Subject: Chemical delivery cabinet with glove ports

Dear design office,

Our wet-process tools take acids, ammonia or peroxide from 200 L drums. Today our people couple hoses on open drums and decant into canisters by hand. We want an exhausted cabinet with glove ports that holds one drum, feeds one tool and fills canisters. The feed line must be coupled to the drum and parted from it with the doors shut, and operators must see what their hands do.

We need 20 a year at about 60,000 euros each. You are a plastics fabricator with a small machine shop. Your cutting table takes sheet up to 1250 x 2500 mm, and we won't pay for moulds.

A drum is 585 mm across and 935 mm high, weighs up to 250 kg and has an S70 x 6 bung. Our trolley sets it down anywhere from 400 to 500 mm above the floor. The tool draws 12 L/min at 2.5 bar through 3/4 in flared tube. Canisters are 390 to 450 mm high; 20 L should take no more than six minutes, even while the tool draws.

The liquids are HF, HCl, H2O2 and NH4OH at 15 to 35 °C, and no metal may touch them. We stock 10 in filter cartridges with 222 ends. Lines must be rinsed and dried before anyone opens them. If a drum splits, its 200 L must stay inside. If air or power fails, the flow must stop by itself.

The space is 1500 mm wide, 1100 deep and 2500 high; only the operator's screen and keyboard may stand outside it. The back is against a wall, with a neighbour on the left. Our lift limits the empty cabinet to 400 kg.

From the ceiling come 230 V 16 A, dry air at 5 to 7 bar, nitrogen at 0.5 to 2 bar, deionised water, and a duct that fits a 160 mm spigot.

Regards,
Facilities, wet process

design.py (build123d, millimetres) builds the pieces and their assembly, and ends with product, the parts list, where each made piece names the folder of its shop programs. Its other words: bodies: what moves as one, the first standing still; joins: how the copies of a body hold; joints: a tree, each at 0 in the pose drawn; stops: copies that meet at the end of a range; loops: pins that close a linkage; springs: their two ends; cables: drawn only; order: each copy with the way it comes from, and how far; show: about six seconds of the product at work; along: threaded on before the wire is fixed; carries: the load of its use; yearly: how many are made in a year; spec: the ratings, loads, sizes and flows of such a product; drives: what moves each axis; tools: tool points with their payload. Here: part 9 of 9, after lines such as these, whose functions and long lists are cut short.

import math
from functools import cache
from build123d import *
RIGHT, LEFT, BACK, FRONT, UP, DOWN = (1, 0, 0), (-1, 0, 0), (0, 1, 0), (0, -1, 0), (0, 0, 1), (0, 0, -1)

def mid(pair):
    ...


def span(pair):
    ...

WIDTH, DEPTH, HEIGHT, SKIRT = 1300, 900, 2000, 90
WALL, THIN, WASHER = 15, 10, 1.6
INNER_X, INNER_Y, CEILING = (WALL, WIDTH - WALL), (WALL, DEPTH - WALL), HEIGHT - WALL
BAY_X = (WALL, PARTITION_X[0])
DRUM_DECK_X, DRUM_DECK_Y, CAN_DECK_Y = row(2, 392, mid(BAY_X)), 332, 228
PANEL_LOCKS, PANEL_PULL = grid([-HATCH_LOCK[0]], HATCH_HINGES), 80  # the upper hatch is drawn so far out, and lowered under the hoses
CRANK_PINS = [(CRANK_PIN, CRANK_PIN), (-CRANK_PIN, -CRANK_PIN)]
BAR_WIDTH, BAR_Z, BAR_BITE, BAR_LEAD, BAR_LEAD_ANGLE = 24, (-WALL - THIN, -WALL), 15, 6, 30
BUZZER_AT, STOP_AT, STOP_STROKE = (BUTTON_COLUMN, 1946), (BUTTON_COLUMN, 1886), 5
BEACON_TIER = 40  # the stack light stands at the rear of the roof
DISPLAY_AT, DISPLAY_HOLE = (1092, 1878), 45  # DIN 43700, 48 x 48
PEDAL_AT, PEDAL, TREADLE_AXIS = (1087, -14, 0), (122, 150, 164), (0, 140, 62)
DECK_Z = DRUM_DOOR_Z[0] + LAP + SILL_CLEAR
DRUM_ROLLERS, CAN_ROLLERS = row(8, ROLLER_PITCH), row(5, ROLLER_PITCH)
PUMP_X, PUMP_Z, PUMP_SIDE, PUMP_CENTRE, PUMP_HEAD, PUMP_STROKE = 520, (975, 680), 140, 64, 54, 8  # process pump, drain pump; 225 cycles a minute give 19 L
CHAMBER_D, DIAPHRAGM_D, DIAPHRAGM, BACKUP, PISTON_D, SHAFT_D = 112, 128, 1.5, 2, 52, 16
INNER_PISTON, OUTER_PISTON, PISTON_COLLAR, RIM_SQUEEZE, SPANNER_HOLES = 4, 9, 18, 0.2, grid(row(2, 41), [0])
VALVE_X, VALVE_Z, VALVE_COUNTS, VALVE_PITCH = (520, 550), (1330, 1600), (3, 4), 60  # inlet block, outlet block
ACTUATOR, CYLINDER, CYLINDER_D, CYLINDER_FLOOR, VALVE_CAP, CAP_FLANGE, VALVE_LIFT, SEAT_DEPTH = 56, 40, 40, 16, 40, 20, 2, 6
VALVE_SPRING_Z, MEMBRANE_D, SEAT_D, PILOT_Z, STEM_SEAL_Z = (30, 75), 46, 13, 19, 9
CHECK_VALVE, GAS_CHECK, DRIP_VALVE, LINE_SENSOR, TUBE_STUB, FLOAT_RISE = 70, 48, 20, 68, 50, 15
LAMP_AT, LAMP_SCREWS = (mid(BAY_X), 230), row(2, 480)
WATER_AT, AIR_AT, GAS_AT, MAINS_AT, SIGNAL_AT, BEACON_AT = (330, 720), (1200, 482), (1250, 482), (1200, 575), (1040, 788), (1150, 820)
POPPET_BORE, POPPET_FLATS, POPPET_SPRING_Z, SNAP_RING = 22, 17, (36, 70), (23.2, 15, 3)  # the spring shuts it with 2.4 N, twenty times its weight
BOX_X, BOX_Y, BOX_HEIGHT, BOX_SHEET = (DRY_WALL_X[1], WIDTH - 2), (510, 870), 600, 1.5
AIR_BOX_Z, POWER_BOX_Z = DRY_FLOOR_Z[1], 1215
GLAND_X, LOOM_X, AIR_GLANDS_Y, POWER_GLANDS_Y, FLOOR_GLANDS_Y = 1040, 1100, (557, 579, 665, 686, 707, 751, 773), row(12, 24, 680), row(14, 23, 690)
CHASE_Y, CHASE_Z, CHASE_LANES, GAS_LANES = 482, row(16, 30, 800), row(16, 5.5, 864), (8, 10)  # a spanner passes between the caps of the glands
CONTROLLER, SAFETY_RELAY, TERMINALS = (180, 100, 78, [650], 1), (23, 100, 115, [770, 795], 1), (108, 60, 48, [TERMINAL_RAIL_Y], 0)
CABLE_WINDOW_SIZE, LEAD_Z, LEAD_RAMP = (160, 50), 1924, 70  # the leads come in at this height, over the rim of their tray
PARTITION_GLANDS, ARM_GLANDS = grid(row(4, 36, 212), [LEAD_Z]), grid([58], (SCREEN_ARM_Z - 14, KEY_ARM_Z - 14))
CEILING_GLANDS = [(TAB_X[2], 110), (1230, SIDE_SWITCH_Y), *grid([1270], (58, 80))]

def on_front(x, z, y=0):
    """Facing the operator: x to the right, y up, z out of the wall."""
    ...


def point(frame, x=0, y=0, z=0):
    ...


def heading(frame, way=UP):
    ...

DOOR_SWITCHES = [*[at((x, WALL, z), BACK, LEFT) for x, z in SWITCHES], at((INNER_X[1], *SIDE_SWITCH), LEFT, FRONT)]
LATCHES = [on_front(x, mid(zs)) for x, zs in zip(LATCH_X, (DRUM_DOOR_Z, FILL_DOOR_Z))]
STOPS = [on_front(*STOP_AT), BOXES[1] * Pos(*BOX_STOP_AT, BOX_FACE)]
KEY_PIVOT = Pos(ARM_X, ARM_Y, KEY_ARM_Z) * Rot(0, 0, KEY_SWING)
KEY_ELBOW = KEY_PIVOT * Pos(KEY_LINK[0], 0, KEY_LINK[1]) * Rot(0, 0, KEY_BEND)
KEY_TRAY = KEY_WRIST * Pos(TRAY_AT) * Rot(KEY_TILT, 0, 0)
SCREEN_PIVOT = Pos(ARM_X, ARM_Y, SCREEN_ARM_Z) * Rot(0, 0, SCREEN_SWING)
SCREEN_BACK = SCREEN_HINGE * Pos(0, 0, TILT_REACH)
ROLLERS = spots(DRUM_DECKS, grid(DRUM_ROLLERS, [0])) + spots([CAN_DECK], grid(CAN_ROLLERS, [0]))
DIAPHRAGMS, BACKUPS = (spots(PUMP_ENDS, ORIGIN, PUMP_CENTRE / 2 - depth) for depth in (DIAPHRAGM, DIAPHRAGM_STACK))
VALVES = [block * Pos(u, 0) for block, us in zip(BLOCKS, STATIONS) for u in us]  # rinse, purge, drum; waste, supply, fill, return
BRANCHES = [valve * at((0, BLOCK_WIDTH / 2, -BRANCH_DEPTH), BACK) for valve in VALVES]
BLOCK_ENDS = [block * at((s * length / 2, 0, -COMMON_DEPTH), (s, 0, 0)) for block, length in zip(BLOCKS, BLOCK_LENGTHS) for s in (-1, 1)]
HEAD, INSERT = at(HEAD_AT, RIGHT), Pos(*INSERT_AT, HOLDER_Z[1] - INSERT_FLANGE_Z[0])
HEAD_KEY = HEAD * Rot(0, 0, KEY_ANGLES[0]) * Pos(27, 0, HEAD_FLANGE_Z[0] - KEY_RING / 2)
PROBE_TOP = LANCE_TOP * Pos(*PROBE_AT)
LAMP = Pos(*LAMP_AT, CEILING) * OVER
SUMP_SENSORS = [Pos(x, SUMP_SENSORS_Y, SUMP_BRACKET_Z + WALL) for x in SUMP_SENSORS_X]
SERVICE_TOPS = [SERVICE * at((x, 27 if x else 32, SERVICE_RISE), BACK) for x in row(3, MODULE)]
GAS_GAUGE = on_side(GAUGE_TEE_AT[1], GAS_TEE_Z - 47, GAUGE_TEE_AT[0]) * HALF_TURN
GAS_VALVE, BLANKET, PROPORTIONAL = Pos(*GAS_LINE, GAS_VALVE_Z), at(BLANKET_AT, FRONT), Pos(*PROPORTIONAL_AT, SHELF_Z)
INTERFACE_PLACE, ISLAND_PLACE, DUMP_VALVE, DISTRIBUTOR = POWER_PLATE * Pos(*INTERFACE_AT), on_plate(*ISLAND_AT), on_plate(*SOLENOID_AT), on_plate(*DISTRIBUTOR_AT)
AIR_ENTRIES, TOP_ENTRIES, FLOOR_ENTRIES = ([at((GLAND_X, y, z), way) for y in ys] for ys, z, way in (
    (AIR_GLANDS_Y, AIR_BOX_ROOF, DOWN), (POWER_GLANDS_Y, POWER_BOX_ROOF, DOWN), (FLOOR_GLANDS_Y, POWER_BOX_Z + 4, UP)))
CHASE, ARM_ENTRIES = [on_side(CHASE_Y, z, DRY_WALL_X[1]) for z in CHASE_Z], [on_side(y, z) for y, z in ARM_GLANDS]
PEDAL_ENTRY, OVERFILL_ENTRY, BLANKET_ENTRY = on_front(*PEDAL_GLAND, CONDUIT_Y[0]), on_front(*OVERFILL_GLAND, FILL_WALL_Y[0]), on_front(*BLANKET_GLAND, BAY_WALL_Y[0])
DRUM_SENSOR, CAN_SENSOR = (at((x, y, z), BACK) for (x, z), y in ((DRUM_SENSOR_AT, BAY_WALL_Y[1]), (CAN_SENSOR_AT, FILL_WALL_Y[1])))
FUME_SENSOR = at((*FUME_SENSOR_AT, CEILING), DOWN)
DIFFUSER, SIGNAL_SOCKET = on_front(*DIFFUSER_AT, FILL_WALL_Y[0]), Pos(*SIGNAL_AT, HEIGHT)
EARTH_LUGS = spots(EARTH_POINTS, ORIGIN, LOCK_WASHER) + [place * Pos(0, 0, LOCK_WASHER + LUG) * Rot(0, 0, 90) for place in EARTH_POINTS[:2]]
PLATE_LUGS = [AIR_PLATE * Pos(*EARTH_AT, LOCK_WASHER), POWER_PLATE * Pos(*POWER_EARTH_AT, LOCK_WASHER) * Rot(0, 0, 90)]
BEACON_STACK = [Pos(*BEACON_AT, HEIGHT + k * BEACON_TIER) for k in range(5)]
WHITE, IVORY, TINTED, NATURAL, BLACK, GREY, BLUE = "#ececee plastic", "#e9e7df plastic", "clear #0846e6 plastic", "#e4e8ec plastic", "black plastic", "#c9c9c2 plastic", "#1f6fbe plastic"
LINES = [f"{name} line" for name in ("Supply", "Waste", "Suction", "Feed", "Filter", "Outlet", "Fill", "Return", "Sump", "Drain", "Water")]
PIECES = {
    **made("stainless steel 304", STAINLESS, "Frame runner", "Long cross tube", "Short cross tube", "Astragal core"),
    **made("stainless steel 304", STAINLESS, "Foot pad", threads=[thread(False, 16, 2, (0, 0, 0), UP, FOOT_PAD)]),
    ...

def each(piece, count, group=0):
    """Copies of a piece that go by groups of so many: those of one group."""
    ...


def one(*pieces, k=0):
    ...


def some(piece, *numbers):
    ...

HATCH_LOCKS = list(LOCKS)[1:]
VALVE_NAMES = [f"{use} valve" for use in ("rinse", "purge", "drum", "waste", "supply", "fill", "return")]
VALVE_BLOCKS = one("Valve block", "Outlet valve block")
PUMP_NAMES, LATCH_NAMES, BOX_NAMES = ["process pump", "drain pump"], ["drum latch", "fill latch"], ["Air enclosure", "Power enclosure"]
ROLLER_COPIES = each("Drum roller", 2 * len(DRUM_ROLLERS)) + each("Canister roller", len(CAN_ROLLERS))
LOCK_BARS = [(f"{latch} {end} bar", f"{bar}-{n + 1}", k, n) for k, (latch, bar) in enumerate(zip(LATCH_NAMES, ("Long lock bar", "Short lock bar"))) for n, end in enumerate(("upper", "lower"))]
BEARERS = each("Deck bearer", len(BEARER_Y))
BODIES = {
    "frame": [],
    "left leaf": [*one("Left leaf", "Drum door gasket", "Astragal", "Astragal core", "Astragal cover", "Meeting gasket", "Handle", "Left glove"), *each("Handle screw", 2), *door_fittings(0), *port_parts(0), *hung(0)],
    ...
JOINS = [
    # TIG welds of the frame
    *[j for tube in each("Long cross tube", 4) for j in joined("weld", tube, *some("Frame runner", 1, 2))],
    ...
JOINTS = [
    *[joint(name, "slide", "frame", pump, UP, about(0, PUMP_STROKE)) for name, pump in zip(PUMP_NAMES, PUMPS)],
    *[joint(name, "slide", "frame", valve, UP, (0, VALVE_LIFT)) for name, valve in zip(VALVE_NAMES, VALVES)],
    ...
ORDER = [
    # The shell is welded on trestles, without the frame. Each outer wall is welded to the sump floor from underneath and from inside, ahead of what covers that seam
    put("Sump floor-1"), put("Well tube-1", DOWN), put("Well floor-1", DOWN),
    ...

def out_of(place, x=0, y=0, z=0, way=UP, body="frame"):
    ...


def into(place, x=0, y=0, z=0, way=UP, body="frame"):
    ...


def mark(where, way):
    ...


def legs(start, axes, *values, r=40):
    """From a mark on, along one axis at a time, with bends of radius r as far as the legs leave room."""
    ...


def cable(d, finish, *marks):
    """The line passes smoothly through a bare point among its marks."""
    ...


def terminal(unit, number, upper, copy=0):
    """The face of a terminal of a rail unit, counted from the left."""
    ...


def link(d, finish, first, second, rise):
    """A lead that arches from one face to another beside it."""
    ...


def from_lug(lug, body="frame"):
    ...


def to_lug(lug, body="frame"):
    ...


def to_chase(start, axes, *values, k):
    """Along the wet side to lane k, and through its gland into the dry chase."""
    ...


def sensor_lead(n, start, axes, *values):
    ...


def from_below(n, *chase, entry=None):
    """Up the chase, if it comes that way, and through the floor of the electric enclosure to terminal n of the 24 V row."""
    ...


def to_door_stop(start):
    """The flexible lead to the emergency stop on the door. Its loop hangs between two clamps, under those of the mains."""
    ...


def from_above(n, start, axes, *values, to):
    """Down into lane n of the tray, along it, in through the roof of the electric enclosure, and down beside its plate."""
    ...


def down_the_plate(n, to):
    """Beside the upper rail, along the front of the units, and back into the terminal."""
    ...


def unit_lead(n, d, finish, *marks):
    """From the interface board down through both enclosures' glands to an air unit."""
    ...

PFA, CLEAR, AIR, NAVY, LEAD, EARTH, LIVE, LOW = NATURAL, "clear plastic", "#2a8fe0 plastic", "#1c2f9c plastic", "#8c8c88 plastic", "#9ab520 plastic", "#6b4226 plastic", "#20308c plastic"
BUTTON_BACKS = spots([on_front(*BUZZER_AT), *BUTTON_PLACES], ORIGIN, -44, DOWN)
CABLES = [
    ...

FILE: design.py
    cable(3, EARTH, out_of(terminal(TERMINALS, 11, 0)), into(FLOOR_ENTRIES[6], z=50), into(FLOOR_ENTRIES[6], z=-20), out_of(AIR_ENTRIES[1], z=-12), out_of(AIR_ENTRIES[1], z=22),
          (1065, 555, 1041), (1150, 521, 1044), (1240, 517, 1030), mark((1270, 516, 980), DOWN), mark((1272, 515, 560), DOWN), (1258, 516, 520), mark((1243, 530, 500), (-1, 3, -4)), to_lug(EARTH_LUGS[2])),
    cable(3, EARTH, from_lug(PLATE_LUGS[0]), (978, 800, 615), (1060, 842, 542), (1130, 850, 512), to_lug(EARTH_LUGS[0])),
    *[cable(3, EARTH, from_lug(EARTH_LUGS[5 + k]), (1268, 748, z + 20), (1275, 744, z + 58), to_lug(EARTH_LUGS[3 + k], f"{BOX_NAMES[k].lower()} door")) for k, z in enumerate((AIR_BOX_Z, POWER_BOX_Z))],
    # Air units
    unit_lead(2, 6, LEAD, (1040, 660, 1008), (1040, 625, 994), (1052, 585, 985), into(ISLAND_PLACE, -29, 18, 63)),
    unit_lead(3, 6, WHITE, (1070, 672, 996), (1140, 643, 931), (1220, 606, 919), (1258, 576, 945), (1252, 553, 992), (1228, 546, 1030), into(PROPORTIONAL, 0, -11, 101)),
    unit_lead(4, 4.5, LEAD, (1010, 698, 995), (986, 674, 928), (976, 628, 850), (980, 604, 700), (1005, 594, 640), (1036, 592, 585), (1044, 608, 564), into(SERVICE_TOPS[0], 0, -26, 24, DOWN)),
    unit_lead(5, 4.5, LEAD, (1036, 767, 1034), (1027, 787, 1009), (1022, 773, 991), into(DUMP_VALVE, 9.5, 8, 54, RIGHT)),
    unit_lead(6, 5, "black rubber", (1040, 791, 987), (1040, 787, 927), (1045, 777, 837), (1050, 777, 730), (1070, 800, 680), (1130, 838, 650), (1190, 838, 645), (1218, 785, 612), into(GAS_GAUGE, 0, 17, 4, DOWN)),
    # Pressure, empty, drum, leak and float sensors, the canister sensor, the overfill probe and the pedal
    cable(6.5, LEAD, *to_chase(out_of(BLOCK_ENDS[2], z=LINE_SENSOR), "xzy", 308, 1215, 688, k=len(CHASE_Z) - 1), mark((1030, CHASE_Y, 950), DOWN), mark((1035, CHASE_Y, 800), DOWN), mark((1040, BOX_Y[0] - 4, 765), BACK),
          (1020, 542, 820), (1000, 575, 856), (1022, 590, 900), (1036, 560, 945), (1040, 543, 1000), into(AIR_ENTRIES[0], z=24), into(AIR_ENTRIES[0], z=-12), *from_below(0)),
    sensor_lead(1, out_of(BLOCK_ENDS[0], z=LINE_SENSOR), "xzy", 320, 1215, 700),
    sensor_lead(2, out_of(DRUM_SENSOR, z=25), "y", 715), sensor_lead(3, out_of(SUMP_SENSORS[1], z=25), "zy", 490, 730), sensor_lead(4, out_of(SUMP_SENSORS[0], z=8), "zy", 480, 740),
    cable(4.5, LEAD, *legs(out_of(CAN_SENSOR, z=25), "yzyx", 498, 1125, FLOOR_GLANDS_Y[-1], LOOM_X, r=20), *from_below(6, entry=-1)),
    cable(3.5, LEAD, out_of(PROBE_TOP, body="lance"), out_of(PROBE_TOP, z=80, body="lance"), (1178, 235, 1520), (1166, 320, 1440),
          *legs(into(OVERFILL_ENTRY, z=24), "yzyx", 490, 1110, FLOOR_GLANDS_Y[-2], LOOM_X, r=20), *from_below(7, entry=-2)),
    cable(6, "black rubber", out_of(Pos(PEDAL_AT), -50, PEDAL[1] + 24, 90, LEFT), (980, 190, 200), (1050, 170, 470), *legs(into(PEDAL_ENTRY, z=24), "yxz", 500, 1170, 1000), *from_below(5, (1150, 495))),
    # Controls on the front
    *[link(5, LEAD, a, b, 26) for a, b in zip(BUTTON_BACKS, BUTTON_BACKS[1:])],
    cable(6.5, LEAD, *from_above(0, out_of(BUTTON_BACKS[-1]), "yz", 330, LEAD_Z, to=terminal(CONTROLLER, 1, 1))),
    cable(5, LEAD, *from_above(1, out_of(LAMP, span(LAMP_SCREWS) / 2 - 15, 0, 14, RIGHT), "xz", 720, LEAD_Z, to=terminal(CONTROLLER, 4, 1))),
    *[cable(4.5, LEAD, *from_above(2 + k, out_of(DOOR_SWITCHES[k], 0, 8, 8, BACK), "zy", LEAD_Z, PARTITION_GLANDS[1 - k][0], to=terminal(SAFETY_RELAY, 0, 1, 1))) for k in range(2)],
    cable(4.5, LEAD, *from_above(4, out_of(DOOR_SWITCHES[2], 0, -12, 17), "yz", CEILING_GLANDS[0][1], LEAD_Z, to=terminal(SAFETY_RELAY, 0, 1, 1))),
    cable(4.5, LEAD, *legs(out_of(FUME_SENSOR, z=25), "zyx", LEAD_Z, PARTITION_GLANDS[3][0], 870, r=25), (1010, 220, 1870), into(on_front(*DISPLAY_AT), -10, 0, -60, DOWN)),

    cable(4.5, LEAD, out_of(on_front(*DISPLAY_AT), 0, 10, -60, DOWN), *from_above(5, mark((DISPLAY_AT[0] - 30, 130, LEAD_Z), BACK), "y", 155, to=terminal(SAFETY_RELAY, 0, 1))),
    cable(5, LEAD, out_of(STOPS[0], z=-46, way=DOWN), *from_above(6, mark((STOP_AT[0], 150, LEAD_Z), BACK), "y", 190, to=terminal(SAFETY_RELAY, 0, 1))),
    cable(4.5, LEAD, *from_above(7, out_of(DOOR_SWITCHES[3], 0, -12, 17), "xz", CEILING_GLANDS[1][0], LEAD_Z, to=terminal(SAFETY_RELAY, 0, 1, 1))),
    to_door_stop(terminal(SAFETY_RELAY, 1, 0)),
    # Screen and keyboard: tied once to the rear of each link, with a bow of slack round each pivot
    cable(6, "black rubber", out_of(SCREEN_BACK, -60, 20, 0, DOWN, "screen tilt"), out_of(SCREEN_PIVOT, 325, 12, 255, (0.2, 0.8, 0.6), "screen pan"), out_of(SCREEN_PIVOT, 295, 65, 270, (-0.9, 0.3, -0.3), "screen swing"),
          out_of(SCREEN_PIVOT, 205, 22, 178, (-0.6, 0, -0.8), "screen swing"), out_of(SCREEN_PIVOT, 110, 70, 35, (-0.6, -0.4, -0.7), "screen swing"),
          *from_above(8, into(ARM_ENTRIES[0], z=26), "xz", CEILING_GLANDS[2][0], LEAD_Z, to=terminal(CONTROLLER, 8, 1))),
    cable(4, "black rubber", out_of(KEY_TRAY, 0, 70, 0, DOWN, "keyboard pan"), out_of(KEY_ELBOW, 175, 45, 160, (-0.6, -0.4, -0.7), "keyboard elbow"), out_of(KEY_ELBOW, 60, 19, 125, (-0.6, 0, -0.8), "keyboard elbow"),
          out_of(KEY_PIVOT, 255, 38, 50, (-0.6, 0, -0.8), "keyboard swing"), out_of(KEY_PIVOT, 130, 19, 24, LEFT, "keyboard swing"),
          out_of(KEY_PIVOT, 35, 80, 0, (-0.9, 0, -0.4), "keyboard swing"), *legs(into(ARM_ENTRIES[1], z=26), "xz", CEILING_GLANDS[3][0], 1000, r=14),
          *from_above(9, mark((*CEILING_GLANDS[3], 1200), UP), "z", LEAD_Z, to=terminal(CONTROLLER, 11, 1))),
    # The wet tool's signals, and the stack light
    cable(6.5, LEAD, into(SIGNAL_SOCKET, z=-10), *down_the_plate(10, terminal(CONTROLLER, 14, 1))),
    cable(6, LEAD, mark((*BEACON_AT, CEILING), DOWN), *down_the_plate(11, terminal(CONTROLLER, 17, 1))),
]


def stroke(k, end):
    """A pump at one end of its stroke or in the middle, with the balls that the flow then lifts."""
    lifted = {1: (1, 4), -1: (2, 3), 0: ()}[end]
    return {PUMP_NAMES[k]: end * PUMP_STROKE / 2, **{f"ball {4 * k + n}": 6 * (n in lifted) for n in (1, 2, 3, 4)}}


def opened(*uses):
    return {name: VALVE_LIFT * (name.split()[0] in uses) for name in VALVE_NAMES}


product = {
    "name": "Chemical delivery cabinet with glove ports",
    "yearly": 20,
    "pieces": PIECES,
    "bodies": BODIES,
    "joins": JOINS + [[rail, bearer, "rests"] for rail in each("Drum rail", 4) for bearer in BEARERS] + [[rail, "Fill floor-1", "rests"] for rail in each("Canister rail", 2)]
    + [["Drum chock-1", "Chock pocket-1", "rests"], ["Drum insert-1", "Insert holder-1", "rests"]],
    "joints": JOINTS,
    "loops": [{"between": [name, LATCH_NAMES[k]], "type": "slot", "at": point(LATCHES[k], *CRANK_PINS[n], mid(BAR_Z)), "axis": list(BACK), "along": list(RIGHT)} for name, _, k, n in LOCK_BARS]
    + [{"between": ["frame", "drum head"], "type": "slot", "at": point(HEAD_KEY), "axis": heading(HEAD_KEY, RIGHT), "along": heading(HEAD)}],
    "stops": [
        *[{"joint": name, "at": s * PUMP_STROKE / 2, "between": [f"Inner piston-{2 * k + n}", f"Pump centre block-{k + 1}"]} for k, name in enumerate(PUMP_NAMES) for s, n in ((-1, 1), (1, 2))],
        *[{"joint": name, "at": 0, "between": [*one("Valve poppet", k=k), VALVE_BLOCKS[k >= VALVE_COUNTS[0]]]} for k, name in enumerate(VALVE_NAMES)],
        *[{"joint": name, "at": VALVE_LIFT, "between": one("Valve piston", "Valve cap", k=k)} for k, name in enumerate(VALVE_NAMES)],
    ],
    "springs": [*[{"copy": f"Valve spring-{k + 1}", "from": [name, point(valve, z=VALVE_SPRING_Z[0])], "to": ["frame", point(valve, z=VALVE_SPRING_Z[1])]} for k, (name, valve) in enumerate(zip(VALVE_NAMES, VALVES))],
                {"copy": "Poppet spring-1", "from": ["head poppet", point(HEAD, z=POPPET_SPRING_Z[0])], "to": ["drum head", point(HEAD, z=POPPET_SPRING_Z[1])]},
                *[{"copy": f"{piece}-{k + 1}", "from": ["frame", point(place, CHAMBER_D / 2)], "to": [PUMP_NAMES[k // 2], point(place, PISTON_COLLAR / 2)]}
                  for piece, places in (("Pump diaphragm", DIAPHRAGMS), ("Backup diaphragm", BACKUPS)) for k, place in enumerate(places)],
                *[{"copy": f"Valve membrane-{k + 1}", "from": ["frame", point(valve, MEMBRANE_D / 2)], "to": [name, point(valve, SEAT_D / 2)]} for k, (name, valve) in enumerate(zip(VALVE_NAMES, VALVES))]],
    # At 5 bar, and 7 at the peak: a pump's diaphragm works on a circle of 82; a valve's piston on 40 less its stem of 16, against 455 N of spring
    "drives": [*[{"joint": name, "by": one("Pump centre block", "Pump shaft", k=k), "rated": 2600, "peak": 3700, "speed": 60, "brake": False} for k, name in enumerate(PUMP_NAMES)],
               *[{"joint": name, "by": one("Valve cylinder", "Valve piston", k=k), "rated": 70, "peak": 280, "speed": 20, "brake": False} for k, name in enumerate(VALVE_NAMES)]],
    "tools": [{"on": "Drum rail-2", "at": [mid(BAY_X) - WALL / 2, DRUM_DECK_Y, DECK_Z - 5], "payload_kg": 300}],
    "carries": [{"on": ROLLER_COPIES[:2 * len(DRUM_ROLLERS)], "newtons": 3000}, {"on": ROLLER_COPIES[2 * len(DRUM_ROLLERS):], "newtons": 400}],
    "cables": CABLES,
    "order": ORDER,
    "show": [
        {"move": {"drum latch": 90, "fill latch": 90, "air enclosure lock": 90, "screen swing": -30, "keyboard swing": -30, "exhaust throttle": 40}, "seconds": 0.4},
        {"move": {"right leaf": 100, "fill door": 95, "air enclosure door": 110}, "seconds": 0.8},
        {"move": {"left leaf": 120, **dict.fromkeys(HATCH_LOCKS, 90)}, "seconds": 0.7},
        {"move": {"lower hatch": 80, "upper hatch": PANEL_PULL, **{f"roller {k + 1}": 360 for k in range(len(ROLLERS))}}, "seconds": 0.7},
        {"move": {"pedal": 11, "lance": -95, **opened("drum", "supply", "fill")}, "seconds": 0.3},
        {"move": stroke(0, 1), "seconds": 0.2},
        {"move": stroke(0, -1), "seconds": 0.2},
        {"move": {"pedal": 0, "lance": 0, "hand valve": 90, **opened("rinse", "waste"), **stroke(0, 0), **stroke(1, 1)}, "seconds": 0.3},
        {"move": {**opened("purge", "waste"), **stroke(1, 0)}, "seconds": 0.2},
        {"move": opened(), "seconds": 0.1},
        {"move": {"lower hatch": 0, "upper hatch": 0, "hand valve": 0}, "seconds": 0.5},
        {"move": {"left leaf": 0, **dict.fromkeys(HATCH_LOCKS, 0)}, "seconds": 0.6},
        {"move": {"right leaf": 0, "fill door": 0, "air enclosure door": 0}, "seconds": 0.6},
        {"move": {"drum latch": 0, "fill latch": 0, "air enclosure lock": 0, "screen swing": 0, "keyboard swing": 0, "exhaust throttle": 0}, "seconds": 0.4},
    ],
    "spec": {
        "grams": 350000,
        "size": [None, None, HEIGHT + len(BEACON_STACK) * BEACON_TIER], "volts": 230, "watts": 240, "bar": 3, "range_c": [15, 35], "meets": ["HF", "HCl", "H2O2", "NH4OH"],
        "wetted": [*one("Head stem", "Head cap", "Head poppet", "Damper body", "Damper membrane", "Filter head", "Filter bowl", "Lance", *LINES),
                   *one("Drum insert", "Insert pin", "Dip tube"), *VALVE_BLOCKS, *each("Pump head", 4), *each("Pump diaphragm", 4), *each("Suction manifold", 2), *each("Discharge manifold", 2)],
        "mates": [["Screen bracket-1", "VESA 75"], ["Keyboard tray-1", "VESA 75"], ["Head nut-1", "M68x4"], ["Drum insert-1", "S70x6 drum bung"], ["Filter head-1", "222 cartridge"], ["Exhaust collar-1", "duct spigot 160"],
                  *[[union, "flare 3/4"] for union in some("Bulkhead union", 4, 5, 6)], ["Water inlet-1", "flare 3/8"], *[[union, "compression 1/2"] for union in some("Gas bulkhead", 2, 3)]],
        "work": [{"drive": latch, "by": "hand", "out": f"{latch} upper bar", "travel": 25, "newtons": 20} for latch in LATCH_NAMES],
        "loads": [{"in": vessel, "bar": 5} for vessel in one("Filter bowl", "Damper dome")],
        "flows": [{"of": "water", "bar": 3, "in": point(inlet, z=20), "out": point(outlet, z=20), "open": {valve: VALVE_LIFT}, "shut": {valve: 0}}
                  for valve, inlet, outlet in (("drum valve", BRANCHES[2], BLOCK_ENDS[1]), ("waste valve", BLOCK_ENDS[3], BRANCHES[3]), ("supply valve", BLOCK_ENDS[3], BRANCHES[4]))],
    },
}
